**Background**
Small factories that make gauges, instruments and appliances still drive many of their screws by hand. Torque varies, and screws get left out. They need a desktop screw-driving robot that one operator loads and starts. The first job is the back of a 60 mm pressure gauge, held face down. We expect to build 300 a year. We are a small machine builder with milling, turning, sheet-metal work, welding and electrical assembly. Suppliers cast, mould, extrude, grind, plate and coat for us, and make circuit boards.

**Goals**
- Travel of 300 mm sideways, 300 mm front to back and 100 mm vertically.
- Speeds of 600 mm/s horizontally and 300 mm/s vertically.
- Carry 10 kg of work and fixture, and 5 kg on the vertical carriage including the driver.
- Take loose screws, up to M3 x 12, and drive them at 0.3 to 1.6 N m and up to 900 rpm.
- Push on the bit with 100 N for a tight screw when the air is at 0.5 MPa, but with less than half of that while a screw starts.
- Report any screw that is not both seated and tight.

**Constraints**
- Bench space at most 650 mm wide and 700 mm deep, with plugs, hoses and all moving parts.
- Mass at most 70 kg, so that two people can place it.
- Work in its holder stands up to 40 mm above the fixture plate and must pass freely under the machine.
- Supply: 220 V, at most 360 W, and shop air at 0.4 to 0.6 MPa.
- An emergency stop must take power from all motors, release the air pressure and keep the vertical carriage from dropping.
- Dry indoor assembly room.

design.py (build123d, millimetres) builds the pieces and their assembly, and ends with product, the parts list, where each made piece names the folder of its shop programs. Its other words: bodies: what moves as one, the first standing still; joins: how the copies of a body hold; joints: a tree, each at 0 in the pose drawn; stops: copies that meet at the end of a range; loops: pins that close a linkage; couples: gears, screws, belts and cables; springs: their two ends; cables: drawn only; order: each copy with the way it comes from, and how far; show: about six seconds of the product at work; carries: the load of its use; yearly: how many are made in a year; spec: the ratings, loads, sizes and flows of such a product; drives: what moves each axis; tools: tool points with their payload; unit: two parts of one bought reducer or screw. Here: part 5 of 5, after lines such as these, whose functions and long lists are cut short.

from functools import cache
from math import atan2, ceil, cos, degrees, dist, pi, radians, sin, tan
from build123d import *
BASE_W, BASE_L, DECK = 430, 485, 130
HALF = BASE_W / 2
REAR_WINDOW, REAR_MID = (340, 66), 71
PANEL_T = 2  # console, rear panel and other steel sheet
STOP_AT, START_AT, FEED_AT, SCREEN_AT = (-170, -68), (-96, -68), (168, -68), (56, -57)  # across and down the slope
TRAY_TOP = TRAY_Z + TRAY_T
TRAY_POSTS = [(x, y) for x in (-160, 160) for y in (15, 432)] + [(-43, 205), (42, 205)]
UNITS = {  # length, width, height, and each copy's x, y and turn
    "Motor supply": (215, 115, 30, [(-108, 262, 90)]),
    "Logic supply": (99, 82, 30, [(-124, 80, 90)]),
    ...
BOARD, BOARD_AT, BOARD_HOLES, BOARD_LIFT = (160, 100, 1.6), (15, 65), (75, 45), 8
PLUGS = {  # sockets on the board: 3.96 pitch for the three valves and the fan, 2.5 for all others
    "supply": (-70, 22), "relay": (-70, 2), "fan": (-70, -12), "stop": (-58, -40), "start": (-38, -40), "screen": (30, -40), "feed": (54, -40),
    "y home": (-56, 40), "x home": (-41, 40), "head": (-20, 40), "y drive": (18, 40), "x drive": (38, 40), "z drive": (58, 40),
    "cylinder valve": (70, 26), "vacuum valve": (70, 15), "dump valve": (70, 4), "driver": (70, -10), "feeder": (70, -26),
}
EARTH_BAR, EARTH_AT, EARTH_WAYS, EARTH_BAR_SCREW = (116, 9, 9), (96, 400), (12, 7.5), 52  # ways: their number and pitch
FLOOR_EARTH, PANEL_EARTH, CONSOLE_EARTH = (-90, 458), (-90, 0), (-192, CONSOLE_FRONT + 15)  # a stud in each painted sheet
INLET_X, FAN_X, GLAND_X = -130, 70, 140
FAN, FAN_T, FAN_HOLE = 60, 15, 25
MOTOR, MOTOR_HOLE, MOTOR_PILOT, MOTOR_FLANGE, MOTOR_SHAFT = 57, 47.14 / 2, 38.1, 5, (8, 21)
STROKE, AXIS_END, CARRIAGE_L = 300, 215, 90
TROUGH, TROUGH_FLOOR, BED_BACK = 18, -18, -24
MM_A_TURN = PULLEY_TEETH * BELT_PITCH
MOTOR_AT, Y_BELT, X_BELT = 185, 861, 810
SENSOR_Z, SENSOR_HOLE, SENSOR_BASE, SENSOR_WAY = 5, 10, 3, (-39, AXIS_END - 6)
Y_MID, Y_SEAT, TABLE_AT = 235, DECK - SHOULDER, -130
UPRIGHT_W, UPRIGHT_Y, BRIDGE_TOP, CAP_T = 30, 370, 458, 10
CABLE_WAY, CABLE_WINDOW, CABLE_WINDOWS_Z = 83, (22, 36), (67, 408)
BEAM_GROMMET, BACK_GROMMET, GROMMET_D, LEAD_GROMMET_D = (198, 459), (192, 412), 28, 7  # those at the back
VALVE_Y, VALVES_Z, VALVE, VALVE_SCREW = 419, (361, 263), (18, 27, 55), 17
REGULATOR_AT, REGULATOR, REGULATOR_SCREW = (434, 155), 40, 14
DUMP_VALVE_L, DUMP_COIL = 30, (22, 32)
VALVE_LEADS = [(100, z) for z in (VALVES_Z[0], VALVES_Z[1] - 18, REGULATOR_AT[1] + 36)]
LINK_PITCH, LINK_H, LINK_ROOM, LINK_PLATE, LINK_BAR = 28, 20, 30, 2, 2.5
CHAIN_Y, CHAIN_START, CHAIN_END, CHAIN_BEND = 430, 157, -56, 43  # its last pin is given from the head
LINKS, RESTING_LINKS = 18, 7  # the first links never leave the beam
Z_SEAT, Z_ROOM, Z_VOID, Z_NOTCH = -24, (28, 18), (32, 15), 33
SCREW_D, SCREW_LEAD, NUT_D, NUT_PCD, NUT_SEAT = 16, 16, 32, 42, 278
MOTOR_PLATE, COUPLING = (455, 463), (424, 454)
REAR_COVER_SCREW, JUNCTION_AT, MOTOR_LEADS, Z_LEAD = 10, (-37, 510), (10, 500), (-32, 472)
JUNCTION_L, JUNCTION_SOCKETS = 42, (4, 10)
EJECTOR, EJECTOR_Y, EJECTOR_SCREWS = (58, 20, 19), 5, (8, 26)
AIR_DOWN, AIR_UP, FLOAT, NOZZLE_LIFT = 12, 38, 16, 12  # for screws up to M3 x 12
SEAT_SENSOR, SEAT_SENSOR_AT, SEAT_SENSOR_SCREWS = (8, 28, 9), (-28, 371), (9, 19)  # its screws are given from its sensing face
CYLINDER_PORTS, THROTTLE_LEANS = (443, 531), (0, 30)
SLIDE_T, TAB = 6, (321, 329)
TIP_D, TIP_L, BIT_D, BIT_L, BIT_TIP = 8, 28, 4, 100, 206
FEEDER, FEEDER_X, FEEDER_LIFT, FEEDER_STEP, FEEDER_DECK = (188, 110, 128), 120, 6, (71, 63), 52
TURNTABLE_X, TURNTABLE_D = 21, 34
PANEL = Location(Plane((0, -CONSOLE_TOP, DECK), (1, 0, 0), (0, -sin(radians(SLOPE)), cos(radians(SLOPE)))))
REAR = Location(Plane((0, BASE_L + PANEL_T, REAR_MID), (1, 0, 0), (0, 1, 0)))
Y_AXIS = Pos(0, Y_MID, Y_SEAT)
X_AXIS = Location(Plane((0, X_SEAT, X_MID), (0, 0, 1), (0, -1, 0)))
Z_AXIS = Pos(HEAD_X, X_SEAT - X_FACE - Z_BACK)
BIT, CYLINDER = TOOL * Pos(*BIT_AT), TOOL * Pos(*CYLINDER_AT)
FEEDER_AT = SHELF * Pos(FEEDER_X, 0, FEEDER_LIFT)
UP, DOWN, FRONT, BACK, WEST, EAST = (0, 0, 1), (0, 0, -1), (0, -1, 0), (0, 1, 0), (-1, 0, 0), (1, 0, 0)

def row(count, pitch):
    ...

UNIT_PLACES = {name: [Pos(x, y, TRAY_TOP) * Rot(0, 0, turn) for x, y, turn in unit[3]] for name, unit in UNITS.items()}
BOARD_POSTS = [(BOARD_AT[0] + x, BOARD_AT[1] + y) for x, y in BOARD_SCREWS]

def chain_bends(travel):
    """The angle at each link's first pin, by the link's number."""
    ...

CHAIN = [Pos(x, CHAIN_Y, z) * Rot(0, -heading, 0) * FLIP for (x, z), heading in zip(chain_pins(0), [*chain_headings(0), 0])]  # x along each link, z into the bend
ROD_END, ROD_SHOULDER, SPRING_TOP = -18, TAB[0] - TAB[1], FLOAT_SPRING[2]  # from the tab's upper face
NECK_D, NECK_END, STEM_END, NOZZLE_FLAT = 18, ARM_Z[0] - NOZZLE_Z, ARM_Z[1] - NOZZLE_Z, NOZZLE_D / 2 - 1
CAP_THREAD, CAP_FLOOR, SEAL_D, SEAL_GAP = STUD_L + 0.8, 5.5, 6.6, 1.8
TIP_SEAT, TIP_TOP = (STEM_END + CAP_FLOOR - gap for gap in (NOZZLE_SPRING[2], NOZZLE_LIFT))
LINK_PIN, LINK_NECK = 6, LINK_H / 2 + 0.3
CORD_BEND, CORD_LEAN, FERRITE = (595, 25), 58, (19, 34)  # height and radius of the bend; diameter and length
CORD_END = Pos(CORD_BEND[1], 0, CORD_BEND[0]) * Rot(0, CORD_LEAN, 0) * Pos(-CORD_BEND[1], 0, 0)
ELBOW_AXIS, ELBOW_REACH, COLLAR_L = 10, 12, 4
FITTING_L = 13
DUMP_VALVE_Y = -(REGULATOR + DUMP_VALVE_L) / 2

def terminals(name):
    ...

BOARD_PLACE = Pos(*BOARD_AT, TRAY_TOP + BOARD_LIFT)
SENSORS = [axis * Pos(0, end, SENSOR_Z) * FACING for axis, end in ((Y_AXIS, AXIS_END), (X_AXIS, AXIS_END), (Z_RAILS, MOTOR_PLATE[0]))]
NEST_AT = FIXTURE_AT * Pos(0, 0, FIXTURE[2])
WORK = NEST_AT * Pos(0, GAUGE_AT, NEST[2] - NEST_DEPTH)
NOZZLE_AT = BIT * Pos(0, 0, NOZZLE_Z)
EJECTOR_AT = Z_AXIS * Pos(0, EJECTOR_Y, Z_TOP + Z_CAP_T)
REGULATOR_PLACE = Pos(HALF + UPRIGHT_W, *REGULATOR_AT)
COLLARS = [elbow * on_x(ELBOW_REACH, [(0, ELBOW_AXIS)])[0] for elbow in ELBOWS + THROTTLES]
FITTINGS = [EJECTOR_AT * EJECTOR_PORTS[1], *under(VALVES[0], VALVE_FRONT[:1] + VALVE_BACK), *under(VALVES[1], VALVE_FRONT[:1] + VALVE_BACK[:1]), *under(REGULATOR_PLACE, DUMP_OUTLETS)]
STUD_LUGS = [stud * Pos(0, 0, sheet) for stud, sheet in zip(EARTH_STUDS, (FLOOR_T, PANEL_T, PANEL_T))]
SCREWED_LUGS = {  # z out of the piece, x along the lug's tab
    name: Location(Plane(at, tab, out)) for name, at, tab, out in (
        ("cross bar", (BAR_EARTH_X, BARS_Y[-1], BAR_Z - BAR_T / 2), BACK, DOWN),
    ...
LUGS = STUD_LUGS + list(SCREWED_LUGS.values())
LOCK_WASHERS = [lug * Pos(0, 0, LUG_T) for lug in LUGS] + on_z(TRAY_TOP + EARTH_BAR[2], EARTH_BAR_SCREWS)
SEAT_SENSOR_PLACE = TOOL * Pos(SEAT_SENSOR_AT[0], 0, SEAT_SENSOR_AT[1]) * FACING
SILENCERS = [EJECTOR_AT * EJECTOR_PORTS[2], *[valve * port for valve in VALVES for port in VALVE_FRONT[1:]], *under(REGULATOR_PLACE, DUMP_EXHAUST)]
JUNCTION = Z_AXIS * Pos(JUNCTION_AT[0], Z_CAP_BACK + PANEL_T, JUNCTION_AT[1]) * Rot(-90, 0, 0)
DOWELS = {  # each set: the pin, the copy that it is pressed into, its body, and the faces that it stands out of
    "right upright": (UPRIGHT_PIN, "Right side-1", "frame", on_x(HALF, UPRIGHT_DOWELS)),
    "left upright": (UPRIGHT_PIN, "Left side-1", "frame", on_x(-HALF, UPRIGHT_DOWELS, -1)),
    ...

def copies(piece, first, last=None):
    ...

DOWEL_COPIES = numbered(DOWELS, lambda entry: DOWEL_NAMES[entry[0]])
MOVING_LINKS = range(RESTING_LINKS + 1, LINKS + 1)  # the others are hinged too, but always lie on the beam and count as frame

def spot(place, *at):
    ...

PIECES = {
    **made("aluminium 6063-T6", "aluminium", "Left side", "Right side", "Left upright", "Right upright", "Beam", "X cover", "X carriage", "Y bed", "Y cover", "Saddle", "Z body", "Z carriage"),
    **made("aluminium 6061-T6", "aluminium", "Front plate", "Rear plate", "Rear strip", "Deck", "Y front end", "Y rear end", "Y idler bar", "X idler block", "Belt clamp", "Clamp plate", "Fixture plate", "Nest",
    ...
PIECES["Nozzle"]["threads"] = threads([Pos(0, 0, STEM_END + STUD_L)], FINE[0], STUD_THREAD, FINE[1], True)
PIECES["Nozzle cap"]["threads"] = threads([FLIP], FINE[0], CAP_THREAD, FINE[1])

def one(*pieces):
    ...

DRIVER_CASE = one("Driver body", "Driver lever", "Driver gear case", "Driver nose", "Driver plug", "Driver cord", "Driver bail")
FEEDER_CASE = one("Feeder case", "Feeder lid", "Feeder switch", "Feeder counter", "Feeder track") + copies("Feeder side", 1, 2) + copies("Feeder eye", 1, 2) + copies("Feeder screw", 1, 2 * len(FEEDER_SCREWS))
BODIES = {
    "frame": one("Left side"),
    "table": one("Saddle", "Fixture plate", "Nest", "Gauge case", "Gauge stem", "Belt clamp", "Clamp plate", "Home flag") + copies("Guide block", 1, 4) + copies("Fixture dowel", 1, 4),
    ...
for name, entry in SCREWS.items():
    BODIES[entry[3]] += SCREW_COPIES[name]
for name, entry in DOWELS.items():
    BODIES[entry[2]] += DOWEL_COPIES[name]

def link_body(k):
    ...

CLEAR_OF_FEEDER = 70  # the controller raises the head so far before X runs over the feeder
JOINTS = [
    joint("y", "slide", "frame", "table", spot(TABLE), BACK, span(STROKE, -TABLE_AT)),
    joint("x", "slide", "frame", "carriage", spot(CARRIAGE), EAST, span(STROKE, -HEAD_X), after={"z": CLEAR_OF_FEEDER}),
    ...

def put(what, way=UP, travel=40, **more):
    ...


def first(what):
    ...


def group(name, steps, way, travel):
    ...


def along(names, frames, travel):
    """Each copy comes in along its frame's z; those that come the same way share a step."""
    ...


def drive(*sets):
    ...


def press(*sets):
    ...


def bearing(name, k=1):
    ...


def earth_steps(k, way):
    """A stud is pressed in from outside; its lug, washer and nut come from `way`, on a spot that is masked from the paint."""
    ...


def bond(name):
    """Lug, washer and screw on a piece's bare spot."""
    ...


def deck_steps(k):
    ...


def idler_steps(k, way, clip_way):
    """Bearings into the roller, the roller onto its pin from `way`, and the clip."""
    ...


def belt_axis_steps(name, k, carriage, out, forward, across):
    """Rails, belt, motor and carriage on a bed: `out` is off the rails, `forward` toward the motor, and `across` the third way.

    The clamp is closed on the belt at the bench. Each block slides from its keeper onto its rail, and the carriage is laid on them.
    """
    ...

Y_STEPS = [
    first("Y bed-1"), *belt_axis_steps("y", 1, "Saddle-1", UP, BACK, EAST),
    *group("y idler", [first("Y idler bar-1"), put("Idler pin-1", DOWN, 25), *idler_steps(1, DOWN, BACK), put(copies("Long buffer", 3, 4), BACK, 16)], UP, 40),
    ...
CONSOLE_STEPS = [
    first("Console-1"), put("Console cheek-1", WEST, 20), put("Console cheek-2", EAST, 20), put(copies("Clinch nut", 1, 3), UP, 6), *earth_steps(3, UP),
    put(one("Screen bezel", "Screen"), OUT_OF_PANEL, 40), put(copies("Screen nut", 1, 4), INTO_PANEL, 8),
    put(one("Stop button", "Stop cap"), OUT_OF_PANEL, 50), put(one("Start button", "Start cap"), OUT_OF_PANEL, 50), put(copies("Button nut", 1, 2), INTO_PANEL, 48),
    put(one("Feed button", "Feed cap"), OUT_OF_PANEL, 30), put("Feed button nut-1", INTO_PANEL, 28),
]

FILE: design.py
FLOOR_STEPS = [
    first("Floor-1"), put(copies("Tray standoff", 1, len(TRAY_POSTS)), DOWN, 15), *earth_steps(1, UP),
    *group("tray", [first("Tray-1"), put(copies("Board standoff", 1, len(BOARD_POSTS)), DOWN, 16), put("Control board-1"), *drive("board"),
                    put([name for unit, places in UNIT_PLACES.items() for name in copies(unit, 1, len(places))] + ["Earth bar-1"]),
                    put(copies("Earth washer", len(LUGS) + 1, len(LOCK_WASHERS))), *drive("units", "earth bar")], UP, 20), *drive("tray"),
]
REAR_STEPS = [
    first("Rear panel-1"), put(copies("Small clinch nut", 1, 2), FRONT, 6), *earth_steps(2, FRONT),
    put("Mains inlet-1", BACK, 30), *drive("inlet"), put("Fan-1", FRONT, 20), *drive("fan"), put("Gland-1", BACK, 15), put("Gland nut-1", FRONT, 10),
]
BEAM_STEPS = [
    first("Beam-1"), *belt_axis_steps("x", 2, "X carriage-1", FRONT, WEST, UP),
    *group("x idler", [first("X idler block-1"), put("Idler pin-2", FRONT, 15)], BACK, 100), put(copies("Slot washer", 3, 4), BACK, 70), *drive("x idler"), *idler_steps(2, FRONT, EAST),
    put("Grommet-1", UP, 12), *press("beam", "z body"),
]
SCREW_STEPS = [
    first(one("Ball screw", "Ball nut")), put("Nut bracket-1", UP, 170),
    *group("thrust bearing", [first("Bearing block-1"), put(bearing("Thrust", 1), UP, 20), put(bearing("Thrust", 2), UP, 12), put("Bearing retainer-1", UP, 10), *drive("retainer"),
                              put("Long buffer-9", DOWN, 12)], UP, 70),
    put("Bearing nut-1", UP, 30), put(bearing("Foot"), DOWN, 12),
]
Z_STEPS = [
    first("Z body-1"), put(copies("Z rail", 1, 2), FRONT, 30), *drive("z rails"), put(["Guide block-10", "Guide block-12"], DOWN, 140), put(["Guide block-9", "Guide block-11"], DOWN, 80),
    *group("ball screw", SCREW_STEPS, UP, 350), put(DOWEL_COPIES["bearing block"], BACK, 15), *drive("bearing block"),
    *[step for k in (1, 2) for step in group(f"pillar {k}", [first(f"Motor pillar-{k}"), *press(f"pillar {k}")], UP, 170)],
    *group("motor plate", [first("Motor plate-1"), put("Home sensor-3", DOWN, 20), *drive("z sensor")], UP, 140), *drive("pillars"),
    *group("z motor", [first(one("Z motor", "Z rotor")), put("Coupling-1", DOWN, 20), *drive("coupling top")], UP, 150), *drive("z motor", "coupling foot"),
    *group("z carriage", [first("Z carriage-1"), *press("tool plate"), put("Home flag-3", BACK, 15), *drive("z flag")], FRONT, 30), *drive("z blocks", "nut bracket"),
    *drive("ball nut"),  # tightened with the carriage run up to the bearing block, and the foot with it run down
    *group("z foot", [first("Z foot-1"), put("Short buffer-1", UP, 12)], DOWN, 25), *drive("z foot"),
    put("Z cap-1", UP, 20), *drive("z cap"), *group("z back", [first("Z back-1"), put(copies("Small clinch nut", 3, 4), FRONT, 6), put(["Lead grommet-1", "Back grommet-2"], BACK, 12)], BACK, 20),
    *drive("z back"), put("Chain bracket-1", BACK, 20), *drive("chain bracket"), put("Junction box-1", BACK, 20), *drive("junction box"),
]
TOOL_STEPS = [
    first("Tool plate-1"), put("Air rail-1", FRONT, 15), *drive("air rail"), put("Guide block-13", DOWN, 110), put("Seat sensor-1", FRONT, 15), *drive("seat sensor"),
    put("Cylinder bracket-1", FRONT, 20), *drive("cylinder bracket"),
    put(one("Cylinder", "Piston rod"), UP, 100), put("Cylinder nut-1", DOWN, 80), put("Rod nut-1", DOWN, 30), put("Push rod-1", DOWN, 30), put("Float spring-1", DOWN, 60),
    put("Driver slide-1", DOWN, 130), *drive("air block"), put("Lifting nut-1", DOWN, 20), *press("nozzle arm"), put("Nozzle arm-1", FRONT, 20), *drive("nozzle arm"),
    *group("nozzle", [first("Nozzle-1"), put("Nozzle tip-1", UP, 80), put(one("Elbow", "Elbow collar"), WEST, 10), put("Nozzle spring-1", UP, 30)], DOWN, 45),
    put("Seal washer-1", UP, 10), put("Bit seal-1", UP, 10), put("Nozzle cap-1", UP, 12), *drive("nozzle lock"),
    *group("driver", [first(DRIVER_CASE + one("Driver chuck")), put("Bit-1", DOWN, 20)], UP, 240), put("Clamp cap-1", FRONT, 25), *drive("driver clamp"),
    put(one("Throttle", "Throttle collar"), FRONT, 12), put(["Throttle-2", "Throttle collar-2"], FRONT, 12),
]
CHAIN_STEPS = [first("Chain fixed end-1"), *[{"put": [link], "in_place": "opened"} for link in copies("Chain link", 1, LINKS) + one("Chain moving end")]]  # bought as one length, its links snapped over each other's pins
ORDER = [
    first("Left side-1"), *press("left side", "left upright"), *bond("left side"), put(copies("Cross bar", 1, 3), EAST, 20),
    *group("right side", [first("Right side-1"), *press("right side", "right upright"), *bond("right side")], EAST, 30), *drive("cross bars"), *bond("cross bar"), *press("front bar", "rear bar"),
    *group("y axis", Y_STEPS, UP, 100), *drive("y bed"), put("Y cover-1", UP, 30), *drive("y cover front", "y cover rear"),
    *group("front plate", [first("Front plate-1"), *press("decks"), *bond("front plate")], FRONT, 20),
    *group("rear plate", [first("Rear plate-1"), *bond("rear plate")], BACK, 20), *drive("front plate", "rear plate"),
    *group("rear panel", REAR_STEPS, BACK, 40), *drive("rear panel"),
    *group("console", CONSOLE_STEPS, FRONT, 40), *drive("console"),
    *group("floor", FLOOR_STEPS, DOWN, 70), *drive("floor", "console foot"), put(copies("Foot", 1, 4), DOWN, 20),
    *group("left upright", [first("Left upright-1"), put("Home sensor-2", EAST, 20), *drive("x sensor"), put(copies("Long buffer", 5, 6), EAST, 12)], WEST, 20),
    *group("beam", BEAM_STEPS, EAST, 40),
    *group("right upright", [first("Right upright-1"), put(copies("Long buffer", 7, 8), WEST, 12)], EAST, 30), *drive("uprights", "beam", "x tension"),
    put(one("Left cap", "Right cap"), UP, 20), *drive("caps"), put("X cover-1", EAST, 500), *drive("x cover"), put("Beam back-1", BACK, 20), *drive("beam back"), put("Back grommet-1", BACK, 12),
    *group("z axis", Z_STEPS, FRONT, 140), *drive("z body top", "z body foot"), put("Z cover-1", FRONT, 25), *drive("z cover"),
    *group("driver head", TOOL_STEPS, FRONT, 40), *drive("tool plate"),
    *group("drag chain", CHAIN_STEPS, BACK, 90), *drive("chain fixed", "chain moving"),
    put("Ejector-1", UP, 20), *drive("ejector"), put(["Elbow-2", "Elbow collar-2"], EAST, 12),
    put(one("Valve", "Valve coil"), EAST, 20), put(["Valve-2", "Valve coil-2"], EAST, 20), put(one("Regulator", "Dump valve", "Dump valve coil"), EAST, 20), *drive("valves", "regulator"),
    *along(copies("Fitting", 1, len(FITTINGS)) + copies("Silencer", 1, len(SILENCERS)), FITTINGS + SILENCERS, 8), put(one("Port plug", "Air inlet"), BACK, 10),
    *group("shelf post", [first("Shelf post-1"), put(copies("Gusset", 1, 2), EAST, 20), *drive("gussets")], EAST, 20), put(copies("Post washer", 1, 2), EAST, 10), *drive("shelf post"), put("Shelf-1", UP, 10), *drive("shelf"),
    put(FEEDER_CASE + one("Feeder turntable"), EAST, 200), put(copies("Feeder clip", 1, 2), FRONT, 30), put(copies("Feeder clip", 3, 4), BACK, 30), *drive("clip feet", "clips"),
    # The bridge's leads are drawn down the upright, get their plugs, and are connected through the two open bays; the decks shut the base last
    *deck_steps(1), *deck_steps(2), put("Rear strip-1", BACK, 20), *drive("rear strip"),
    put(copies("Fixture dowel", 1, 2), UP, 12), put("Fixture plate-1", UP, 15), *drive("fixture"), put(copies("Fixture dowel", 3, 4), UP, 12), put("Nest-1", UP, 15), *drive("nest"),
    put(one("Gauge case", "Gauge stem"), UP, 25),
]

# ---------------------------------------------------------------- Cables and air tubes

LOOM_Z, LEAD, TUBE = 81, 2.5, 4  # height of the loom in the base; diameters


def cable(d, through, finish="black rubber"):
    return {"d": d, "finish": finish, "through": through}


def laid(body, d, *points):
    """Straight runs from point to point, joined by bends of a little over three diameters."""
    points = [Vector(p) for p in points]
    ways = [(b - a).normalized() for a, b in zip(points, points[1:])]
    through = [(points[0], ways[0])]
    for corner, before, after in zip(points[1:], ways, ways[1:]):
        reach = 3.1 * d * tan(radians(before.get_angle(after)) / 2)
        through += [(corner - before * reach, before), (corner + after * reach, after)]
    return [[body, tuple(at), tuple(way)] for at, way in [*through, (points[-1], ways[-1])]]


def hung(start, points, end):
    """A free sweep from the last point of `start` through (body, point) pairs to the first of `end`."""
    line = [Vector(start[-1][1]), *[Vector(at) for _, at in points], Vector(end[0][1])]
    ways = [((b - a).normalized() + (c - b).normalized()).normalized() for a, b, c in zip(line, line[1:], line[2:])]
    return [*start, *[[body, at, tuple(way)] for (body, at), way in zip(points, ways)], *end]


def port(body, frame, depth, way=1):
    return [[body, spot(frame, 0, 0, depth), tuple(way * Plane(frame).z_dir)]]


def terminal(unit, k, copy=0):
    return spot(UNIT_PLACES[unit][copy], *terminals(unit)[k], UNITS[unit][2] - 3)


def plug(name):
    return spot(BOARD_PLACE, *PLUGS[name], BOARD[2])


def in_loom(end):
    return [(*end[:2], LOOM_Z), end]


def wire(start, end, *via, d=3, finish="black rubber"):
    return cable(d, laid("frame", d, *in_loom(start)[::-1], *[(*p, LOOM_Z) for p in via], *in_loom(end)), finish)


def from_console(at, depth, end):
    x, y, z = behind = spot(PANEL, *at, -depth - 8)
    return cable(LEAD, laid("frame", LEAD, spot(PANEL, *at, -depth), behind, (x, 10, z), (x, 14, LOOM_Z), *in_loom(end)))


def down_the_upright(x, y, *onward):
    """From the right upright's rear void into the base, and on to a terminal."""
    z = CABLE_WINDOWS_Z[0] + 2 - (x - HALF - 10)
    return [(x, y, z), (180, y, z), (y - 310, 410, LOOM_Z), *[(*p, LOOM_Z) for p in onward[:-1]], *in_loom(onward[-1])]


def through_chain(d, lane, layer, grommet_x, *below):
    """From `below` up through the beam's grommet and along the drag chain; the lane is measured toward the rear."""
    y, z = CHAIN_Y + lane, BRIDGE_TOP + LINK_H / 2 + layer
    turn, rise = BEAM_GROMMET[0] + grommet_x, BEAM_GROMMET[1] - 3 + lane / 2
    start = laid("frame", d, *below, (turn, BEAM_GROMMET[1] + 8 + lane / 3, BRIDGE_TOP - 16), (turn, rise, z + 2), (turn - 3 - lane / 3, y, z), (CHAIN_START + LINK_NECK, y, z))
    return start + [[link_body(k), spot(link, LINK_PITCH / 2, -lane, layer), tuple(Plane(link).x_dir)] for k, link in enumerate(CHAIN[:-1], 1) if k == 1 or k >= RESTING_LINKS]


def off_chain(d, lane, layer, x, *onward):
    _, y, z = spot(CHAIN[-1], 0, -lane, layer)
    return laid("carriage", d, spot(CHAIN[-1], LINK_PITCH / 2, -lane, layer), (x, y, z), *onward)


def head_cable(d, lane, grommet_x, void, base, x, *onward):
    """From a terminal in the base to the head."""
    below = [(BEAM_GROMMET[0] + grommet_x, void[1], 424), (*void, 398), *down_the_upright(*void, *base)][::-1]
    return through_chain(d, lane, -1.8, grommet_x, *below) + off_chain(d, lane, -1.8, x, *onward)


def head_tube(fitting, lane, across, *onward):
    """From a valve, round the upright and through the back of the beam to the head."""
    x, y, z = spot(fitting, 0, 0, FITTING_L)
    behind, (inlet_x, inlet_z) = BASE_L + 16 + across, BACK_GROMMET
    below = [(x, y, z), (x, behind, z), (inlet_x + 30 + across, behind, z), (inlet_x + across, behind, inlet_z), (inlet_x + across, BASE_L - 18, inlet_z)]
    return through_chain(TUBE, lane, 4.3, across, *below) + off_chain(TUBE, lane, 4.3, -112 + across, *onward)


def sensor_lead(axis):
    return [spot(axis, *p) for p in ((-13.5, AXIS_END - 1.5, SENSOR_Z + 2), (*SENSOR_WAY, SENSOR_Z + 2), (*SENSOR_WAY, BED_BACK - 24))]

def coil_lead(k, name, start, *sweep):
    """From a valve's coil through its hole in the upright, and down to its socket."""
    y, (hole_y, hole_z) = 454.5 + 3.5 * k, VALVE_LEADS[k]
    inside = laid("frame", 3, (HALF + UPRIGHT_W, UPRIGHT_Y + hole_y, hole_z), (231, UPRIGHT_Y + hole_y, hole_z), (231, y, 120), *down_the_upright(231, y, (y - 280, 120), plug(name)))
    return cable(3, hung([["frame", start, EAST]], [("frame", at) for at in sweep], inside))


def valve_lead(k, name):
    x, z = HALF + UPRIGHT_W + VALVE[0], VALVES_Z[k] + 36
    return coil_lead(k, name, (x, VALVE_Y, z), (x + 23, VALVE_Y + 6, z - 14 - 4 * k), (x + 17, VALVE_Y + 30, VALVE_LEADS[k][1] + 6 - 8 * k))


def earth_wire(k, *points):
    """To its own way of the earth bar, from behind."""
    x, z = EARTH_AT[0] + row(*EARTH_WAYS)[k], TRAY_TOP + EARTH_BAR[2] / 2
    return cable(LEAD, laid("frame", LEAD, *points, (x, points[-1][1], z), (x, EARTH_AT[1], z)), "#8fb329 plastic")


def off_lug(lug, run=28):
    return [spot(lug, x, 0, 2.3) for x in (13, run)]


def socket(k):
    return [spot(JUNCTION, 0, row(*JUNCTION_SOCKETS)[k], z) for z in (30, 16)]


DRIVE_WAY, Z_MOTOR_BACK = (46, 384), spot(Z_AXIS, MOTOR_LEADS[0], MOTOR / 2)[:2]
INLET_PINS = [spot(REAR, INLET_X + x, 8, -26) for x in (-6, 6)]

# Supply rails
#   220 V, 4 A fuse: inlet and switch, filter, then the logic supply, and through the stop relay the motor, driver and feeder supplies
#   Earth: inlet to the earth bar on the bare tray, and from it a wire each to floor, rear panel, console, cross bar, both sides, both decks, both end plates and Y bed;
#     the bridge carries 36 V at most, and is bolted to the sides on masked faces
#   36 V, 5.9 A: motor supply, through the stop relay, to the three stepper drives (1.7 A each at full load)
#   24 V, 2.2 A: logic supply to the board, and from it to screen, relay, sensors and buttons; through the stop relay to the three valves, the fan and the Z brake
#   30 V, 2 A: driver supply to the screwdriver;  15 V, 1 A: feeder supply to the feeder;  air, 0.5 MPa: regulator, dump valve, then both valves
# Loads and inputs
#   Y and X motors (3 A): drives 1 and 2, 4 x 0.5 mm2.  Z motor (3 A): drive 3, 4 x 0.5 mm2 through the chain.  Any drive's alarm pulls the board's alarm line low
#   Z encoder and brake (24 V, 0.3 A): drive 3's encoder input and brake output; 8 cores through the chain
#   Screwdriver (2 A) and its torque signal: driver supply, 5 cores through the chain; the board's "driver" socket starts it
#   Y and X home sensors: sockets "y home" and "x home".  Z home sensor, reed switches, seat sensor and vacuum switch: junction box, then socket "head"
#   A screw is good if the seat sensor has switched when the torque signal comes
#   Valve coils (0.1 A) and fan (0.1 A): their own sockets.  Feeder's ready signal: socket "feeder", in the feeder's supply cable
# Emergency stop
#   Each of the stop button's contacts is a channel of the stop relay, which the start button's second contact resets
#   The relay's four contacts open the mains of three supplies, the 36 V, the brake's 24 V and the 24 V of valves and fan: every motor is dead, the brake sets and the air is vented
#   Its terminals: 0 socket "relay" (coil, and the 24 V of valves and fan), 1 socket "stop" (signal contact), 2 and 3 brake out and in, 5 reset, 6 and 7 the two channels;
#     8 to 10 36 V out, 11 36 V in, 13 and 14 mains out, 15 mains in; 12 stays empty beside the mains
CABLES = [
    cable(4, laid("frame", 4, INLET_PINS[0], (INLET_X - 6, 447, INLET_PINS[0][2]), (INLET_X - 6, 432, LOOM_Z), *in_loom(terminal("Mains filter", 0)))),
    earth_wire(0, INLET_PINS[1], (INLET_X + 6, 440, INLET_PINS[1][2]), (-60, 440, 36)),
    earth_wire(1, *off_lug(STUD_LUGS[2]), (-150, -60, 28), (-150, -24, 44), (-150, 4, 44), (-178, 22, 44), (-178, 443, 44), (-80, 443, 44)),
    earth_wire(2, *off_lug(SCREWED_LUGS["cross bar"]), (-62, 384, 66), (-62, 446, 42)),
    earth_wire(3, *off_lug(SCREWED_LUGS["left side"], 54)),
    earth_wire(4, *off_lug(SCREWED_LUGS["deck 1"], 365), (-56, 400, 74), (-56, 452, 44)),  # the decks' wires slacken as they slide back
    earth_wire(5, *off_lug(STUD_LUGS[1]), (-50, 455, 50), (-30, 455, 36)),
    earth_wire(6, *off_lug(STUD_LUGS[0]), (-40, FLOOR_EARTH[1], 32)),
    earth_wire(7, *off_lug(SCREWED_LUGS["y bed"]), (100, 436, 60)),
    earth_wire(8, *off_lug(SCREWED_LUGS["deck 2"], 425)),
    earth_wire(9, *off_lug(SCREWED_LUGS["rear plate"])),
    earth_wire(10, *off_lug(SCREWED_LUGS["right side"])),
    earth_wire(11, *off_lug(SCREWED_LUGS["front plate"], 40), (178, 24, 44), (178, 418, 44)),
    wire(terminal("Mains filter", 2), terminal("Logic supply", -1), (-172, 380), (-172, 70), d=4),
    wire(terminal("Mains filter", 1), terminal("Stop relay", 15), (-42, 376), (-42, 215), d=3.5),
    wire(terminal("Stop relay", 14), terminal("Motor supply", -2), (-48, 176), d=3.5),
    wire(terminal("Stop relay", 13), terminal("Driver supply", -1), d=3.5),
    wire(terminal("Motor supply", -1), terminal("Feeder supply", 0), (-166, 130), (-166, 8), (120, 8), d=4),
    wire(terminal("Motor supply", 0), terminal("Stop relay", 11), d=4, finish="#b3261e plastic"),
    *[wire(terminal("Stop relay", 8 + k), terminal("Stepper drive", 0, k), d=4, finish="#b3261e plastic") for k in range(3)],
    wire(terminal("Logic supply", 0), plug("supply"), finish="#b3261e plastic"),
    wire(terminal("Logic supply", 1), terminal("Stop relay", 3), (-70, 124), finish="#b3261e plastic"),
    wire(terminal("Stop relay", 2), terminal("Stepper drive", 3, 2), finish="#b3261e plastic"),
    wire(plug("relay"), terminal("Stop relay", 0)),
    wire(plug("stop"), terminal("Stop relay", 1)),
    wire(plug("driver"), terminal("Driver supply", 2)),
    wire(plug("feeder"), terminal("Feeder supply", -1)),
    *[wire(plug(f"{axis} drive"), terminal("Stepper drive", 2, k), finish="#8c8e91 plastic") for k, axis in enumerate("yxz")],
    cable(LEAD, laid("frame", LEAD, spot(REAR, FAN_X - 28, 0, -PANEL_T - FAN_T), (FAN_X - 28, 455, REAR_MID), (*DRIVE_WAY, LOOM_Z), (DRIVE_WAY[0], 200, LOOM_Z), *in_loom(plug("fan")))),
    from_console((STOP_AT[0] - 5, STOP_AT[1]), 45, terminal("Stop relay", 7)),
    from_console((STOP_AT[0] + 5, STOP_AT[1]), 45, terminal("Stop relay", 6)),
    from_console((START_AT[0] - 5, START_AT[1]), 45, terminal("Stop relay", 5)),
    from_console((START_AT[0] + 5, START_AT[1]), 45, plug("start")),
    from_console(FEED_AT, 24, plug("feed")),
    from_console((SCREEN_AT[0] + 20, SCREEN_AT[1] - 20), 26, plug("screen")),
    cable(5, laid("frame", 5, (MOTOR / 2, Y_MID + MOTOR_AT, 58), (52, Y_MID + MOTOR_AT, 58), (52, DRIVE_WAY[1], LOOM_Z), (52, 230, LOOM_Z), *in_loom(terminal("Stepper drive", 4)))),
    cable(5, laid("frame", 5, (MOTOR / 2 - MOTOR_AT, 461, 418), (150, 446, 418), (231, 446, 418), *down_the_upright(231, 446, terminal("Stepper drive", 4, 1)))),
    cable(LEAD, laid("frame", LEAD, *sensor_lead(Y_AXIS), (-46, 200, LOOM_Z), *in_loom(plug("y home")))),
    cable(LEAD, laid("frame", LEAD, *sensor_lead(X_AXIS), (150, 451, 372), (190, 451, 414), (231, 451, 414), *down_the_upright(231, 451, (168, 300), (168, 124), (10, 124), plug("x home")))),
    valve_lead(0, "cylinder valve"),
    valve_lead(1, "vacuum valve"),
    coil_lead(2, "dump valve", *[spot(REGULATOR_PLACE, x, y, VALVE_LEADS[2][1] - REGULATOR_AT[1]) for x, y in (((REGULATOR + DUMP_COIL[0]) / 2, DUMP_VALVE_Y), (48, -14), (38, 22))]),
    cable(5, head_cable(5, -11, -6, (224.5, 446), [terminal("Stepper drive", 4, 2)], Z_MOTOR_BACK[0], (Z_MOTOR_BACK[0], CHAIN_Y - 11, MOTOR_LEADS[1] - 5), (*Z_MOTOR_BACK, MOTOR_LEADS[1] - 5))),
    cable(4.5, head_cable(4.5, -5, -1, (224.5, 451), [terminal("Stepper drive", 5, 2)], Z_MOTOR_BACK[0], (Z_MOTOR_BACK[0], CHAIN_Y - 5, MOTOR_LEADS[1] + 5), (*Z_MOTOR_BACK, MOTOR_LEADS[1] + 5))),
    cable(4.5, head_cable(4.5, 6, 3, (224.5, 461), [(172, 300), (172, 128), (20, 128), plug("head")], -126, (-126, CHAIN_Y + 6, 520), spot(JUNCTION, 34, 0, 7), spot(JUNCTION, 7.5, 0, 7))),
    cable(5, hung(head_cable(5, 1, 6, (224.5, 456), [DRIVE_WAY, terminal("Driver supply", 0)], -112, (-86, 400, 595)),
                  [("carriage", (-47, 345, 635)), ("head", (-23, 275, 666)), ("head", (-37, 250, 669))], port("driver", BIT * CORD_END, 5 + FERRITE[1], -1))),
    cable(LEAD, laid("carriage", LEAD, spot(SENSORS[2], -13.5, 0, 2), *[spot(Z_AXIS, Z_LEAD[0], y, z) for y, z in ((Z_SEAT - SENSOR_Z, MOTOR_PLATE[0] - 3), (Z_SEAT - SENSOR_Z, Z_LEAD[1]), (62, Z_LEAD[1]))], *socket(3))),
    cable(LEAD, laid("carriage", LEAD, spot(EJECTOR_AT, 24, EJECTOR[1] / 2 + 9, 6), spot(EJECTOR_AT, 24, 40, 6), (-128, 396, 538), *socket(0))),
    cable(LEAD, hung([["head", spot(CYLINDER, 0, 12, CYLINDER_PORTS[1] - 11), UP]], [("head", (-96, 262, 590)), ("head", (-60, 250, 650)), ("head", (-30, 280, 660))],
                     laid("carriage", LEAD, (-51, 345, 632), (-92, 400, 590), (-122, 400, 512), *socket(2)))),
    cable(LEAD, hung([["head", spot(SEAT_SENSOR_PLACE, 0, SEAT_SENSOR[1] - SEAT_SENSOR[0] / 2, SEAT_SENSOR[2] / 2), UP]],
                     [("head", (-140, 262, 450)), ("head", (-134, 256, 580)), ("head", (-108, 250, 622)), ("head", (-62, 250, 653)), ("head", (-28, 280, 663))],
                     laid("carriage", LEAD, (-51, 345, 635), (-92, 400, 595), (-122, 400, 522), *socket(1)))),
    cable(5, laid("frame", 5, *in_loom(terminal("Feeder supply", 1))[::-1], (178, 140, LOOM_Z), (178, 400, LOOM_Z), (GLAND_X, 440, REAR_MID), (GLAND_X, 528, REAR_MID), (256, 528, 50), (256, 380, 50),
                  spot(FEEDER_AT, 136, FEEDER[1] / 2 + 30, 12), spot(FEEDER_AT, 136, FEEDER[1] / 2, 12))),
    *[cable(TUBE, through, "clear") for through in (
        hung(port("frame", FITTINGS[7], FITTING_L), [("frame", (290, 352, 188)), ("frame", (301, 378, 250)), ("frame", (270, 372, 325))], port("frame", FITTINGS[1], FITTING_L, -1)),
        hung(port("frame", FITTINGS[6], FITTING_L), [("frame", (280, 342, 180)), ("frame", (268, 370, 238))], port("frame", FITTINGS[4], FITTING_L, -1)),
        hung(head_tube(FITTINGS[2], -12.5, -6, (-74, 398, 595)), [("carriage", (-27, 340, 636)), ("head", (-20, 290, 663)), ("head", (-35, 262, 673)), ("head", (-66, 252, 661)), ("head", (-96, 247, 637)),
                                                                  ("head", (-109, 243, 600))], port("head", COLLARS[3], COLLAR_L, -1)),
        hung(head_tube(FITTINGS[3], 0, 0, (-79, 402, 598)), [("carriage", (-36, 340, 638)), ("head", (-23, 282, 660)), ("head", (-42, 255, 654)), ("head", (-66, 236, 631)), ("head", (-87, 220, 602)),
                                                             ("head", (-101, 208, 550)), ("head", (-100, 220, 490))], port("head", COLLARS[2], COLLAR_L, -1)),
        hung(head_tube(FITTINGS[5], 12.5, 6, (-70, 406, 598)), [("carriage", (-44, 358, 638))], port("carriage", COLLARS[1], COLLAR_L, -1)),
        hung(port("carriage", FITTINGS[0], FITTING_L), [("carriage", (-71, 285, 573)), ("head", (-66, 245, 542)), ("head", (-78, 215, 502)), ("head", (-108, 198, 473)), ("head", (-155, 190, 428)),
                                                        ("head", (-205, 190, 388)), ("head", (-207, 194, 363)), ("head", (-166, 224, 298))], port("head", COLLARS[0], COLLAR_L, -1)),
    )],
]

PICK = FEEDER_X + TURNTABLE_X - TURNTABLE_D / 2 + 1.5 - BIT.position.X
DRIVE_AT, OVER_WORK = 4.5 - BIT.position.X, BIT.position.Y - WORK.position.Y + 13


def traverse(start, end, seconds, **others):
    """A move along X in short steps, in which the drag chain rolls along the beam; the other joints go from one value to another."""
    count = ceil(abs(end - start) / LINK_PITCH)
    steps = []
    for share in [k / count for k in range(1, count + 1)]:
        x = start + share * (end - start)
        links = {f"link {k}": chain_bends(x)[k] - chain_bends(0)[k] for k in MOVING_LINKS if k not in (12, LINKS)}
        steps.append({"move": {"x": x, **{name: a + share * (b - a) for name, (a, b) in others.items()}, **links}, "seconds": seconds / count, "steady": True})
    return steps


product = {
    "name": "Desktop screw-driving robot",
    "yearly": 300,
    "pieces": PIECES,
    "bodies": BODIES,
    "joins": [
        *[[cheek, "Console-1", "weld"] for cheek in copies("Console cheek", 1, 2)],  # TIG, ground flush before the powder coat
        *[[nut, "Console-1", "press"] for nut in copies("Clinch nut", 1, 3)],
        *[[f"Small clinch nut-{k}", sheet, "press"] for k, sheet in enumerate(["Rear panel-1"] * 2 + ["Z back-1"] * 2, 1)],
        *[[f"Earth stud-{k}", sheet, "press"] for k, sheet in enumerate(one("Floor", "Rear panel", "Console"), 1)],
        *[[post, "Floor-1", "press"] for post in copies("Tray standoff", 1, len(TRAY_POSTS))],
        *[[post, "Tray-1", "press"] for post in copies("Board standoff", 1, len(BOARD_POSTS))],
        *[[dowel, entry[1], "press"] for name, entry in DOWELS.items() for dowel in DOWEL_COPIES[name]],
        *[[f"Fixture dowel-{k}", seat, "press"] for k, seat in enumerate(["Saddle-1"] * 2 + ["Fixture plate-1"] * 2, 1)],
        ["Idler pin-1", "Y idler bar-1", "press"], ["Idler pin-2", "X idler block-1", "press"],
        *[[f"Idler outer ring-{k}", f"Idler roller-{(k + 1) // 2}", "press"] for k in range(1, 5)],
        *[[f"Idler clip-{k}", f"Idler pin-{k}", "snap"] for k in (1, 2)],
        ["Foot inner ring-1", "Ball screw-1", "press"],
        ["Grommet-1", "Beam-1", "snap"], ["Back grommet-1", "Beam back-1", "snap"], ["Back grommet-2", "Z back-1", "snap"], ["Lead grommet-1", "Z back-1", "snap"],
        ["Driver gear case-1", "Clamp cap-1", "clamp"],
        ["Bit-1", "Driver chuck-1", "snap"],  # two balls in the chuck hold it in a groove
        ["Gauge case-1", "Nest-1", "rests"],
    ],
    "joints": JOINTS,
    "stops": [
        {"joint": "float", "at": 0, "between": ["Driver slide-1", "Lifting nut-1"]},
        {"joint": "float", "at": FLOAT, "between": ["Driver slide-1", "Push rod-1"]},
        {"joint": "nozzle", "at": 0, "between": ["Nozzle tip-1", "Nozzle-1"]},
        {"joint": "nozzle", "at": NOZZLE_LIFT, "between": ["Nozzle tip-1", "Seal washer-1"]},
    ],
    "loops": [{"between": [link_body(MOVING_LINKS[-1]), "carriage"], "at": spot(CHAIN[-1]), "axis": BACK}],
    "couples": [
        {"follows": "y motor", "drive": "y", "ratio": -360 / MM_A_TURN, "between": ["Pulley-1", "Belt clamp-1"], "belt": "Y belt-1"},
        {"follows": "y idler", "drive": "y motor", "between": ["Idler roller-1", "Pulley-1"], "belt": "Y belt-1"},
        {"follows": "x motor", "drive": "x", "ratio": 360 / MM_A_TURN, "between": ["Pulley-2", "Belt clamp-2"], "belt": "X belt-1"},
        {"follows": "x idler", "drive": "x motor", "between": ["Idler roller-2", "Pulley-2"], "belt": "X belt-1"},
        {"follows": "z motor", "drive": "z", "ratio": -360 / SCREW_LEAD, "between": ["Ball screw-1", "Ball nut-1"], "unit": True},
    ],
    "springs": [
        {"copy": "Float spring-1", "from": ["driver", spot(CYLINDER, 0, 0, TAB[1])], "to": ["piston", spot(CYLINDER, 0, 0, TAB[1] + SPRING_TOP)]},
        {"copy": "Nozzle spring-1", "from": ["nozzle", spot(NOZZLE_AT, 0, 0, TIP_SEAT)], "to": ["head", spot(NOZZLE_AT, 0, 0, STEM_END + CAP_FLOOR)]},
    ],
    "drives": [  # the motors give 0.8 N m at 600 rpm, 0.5 at 1,125 rpm, and hold 1.2; X and Y ramp at 3 m/s2, which takes 44 N with their full payload
        {"joint": "y", "by": ["Motor-1", "Rotor-1"], "rated": 80, "peak": 120, "speed": 600},
        {"joint": "x", "by": ["Motor-2", "Rotor-2"], "rated": 80, "peak": 120, "speed": 600},
        {"joint": "z", "by": ["Z motor-1", "Z rotor-1"], "rated": 175, "peak": 420, "speed": 300, "brake": True},
        {"joint": "air", "by": ["Cylinder-1", "Piston rod-1"], "rated": 86, "peak": 100, "speed": 200},
        {"joint": "spindle", "by": ["Driver nose-1", "Driver chuck-1"], "rated": 0.5, "peak": 1.6, "speed": 5400},
        {"joint": "turntable", "by": ["Feeder case-1", "Feeder turntable-1"], "rated": 0.02, "peak": 0.04, "speed": 360},
    ],
    "tools": [{"on": "Tool plate-1", "at": spot(BIT, 0, 0, BIT_TIP), "payload_kg": 5}, {"on": "Fixture plate-1", "at": spot(NEST_AT), "payload_kg": 10}],
    "carries": [{"on": ["Fixture plate-1"], "newtons": 100}],
    "cables": CABLES,
    "order": ORDER,
    "show": [
        {"move": {"z": CLEAR_OF_FEEDER, "air": AIR_UP}, "seconds": 0.5},
        *traverse(0, PICK, 1.2, y=(0, OVER_WORK), turntable=(0, 90)),
        {"move": {"z": 26}, "seconds": 0.4},
        {"move": {"z": CLEAR_OF_FEEDER}, "seconds": 0.4},
        *traverse(PICK, DRIVE_AT, 0.7),
        {"move": {"z": 11}, "seconds": 0.4},
        {"move": {"z": 9, "nozzle": 2}, "seconds": 0.2},
        {"move": {"air": -4, "spindle": 1440}, "seconds": 0.8},
        {"move": {"air": -AIR_DOWN, "float": AIR_DOWN - 4, "spindle": 1800}, "seconds": 0.3},
        {"move": {"z": 11, "nozzle": 0, "air": 0, "float": 0}, "seconds": 0.2},
        {"move": {"z": CLEAR_OF_FEEDER, "air": AIR_UP}, "seconds": 0.5},
        *traverse(DRIVE_AT, 0, 0.9, y=(OVER_WORK, 0)),
    ],
    "spec": {"size": [550, None, None], "grams": 60000, "volts": 220, "watts": 360,
             "loads": [{"on": "Nest-1", "newtons": 100, "way": DOWN, "at": spot(WORK)}, {"joint": "spindle", "newton_metres": 1.6}],  # the cylinder's whole thrust, and the clutch at its highest
             "flows": [{"of": "air", "bar": 0.8, "in": spot(NOZZLE_AT, 0, 0, 1 - TIP_L), "out": spot(COLLARS[0], 0, 0, COLLAR_L - 1), "bore": 0.5}]},  # suction, 0.8 bar below the room, through a ring 0.5 wide round the bit
}
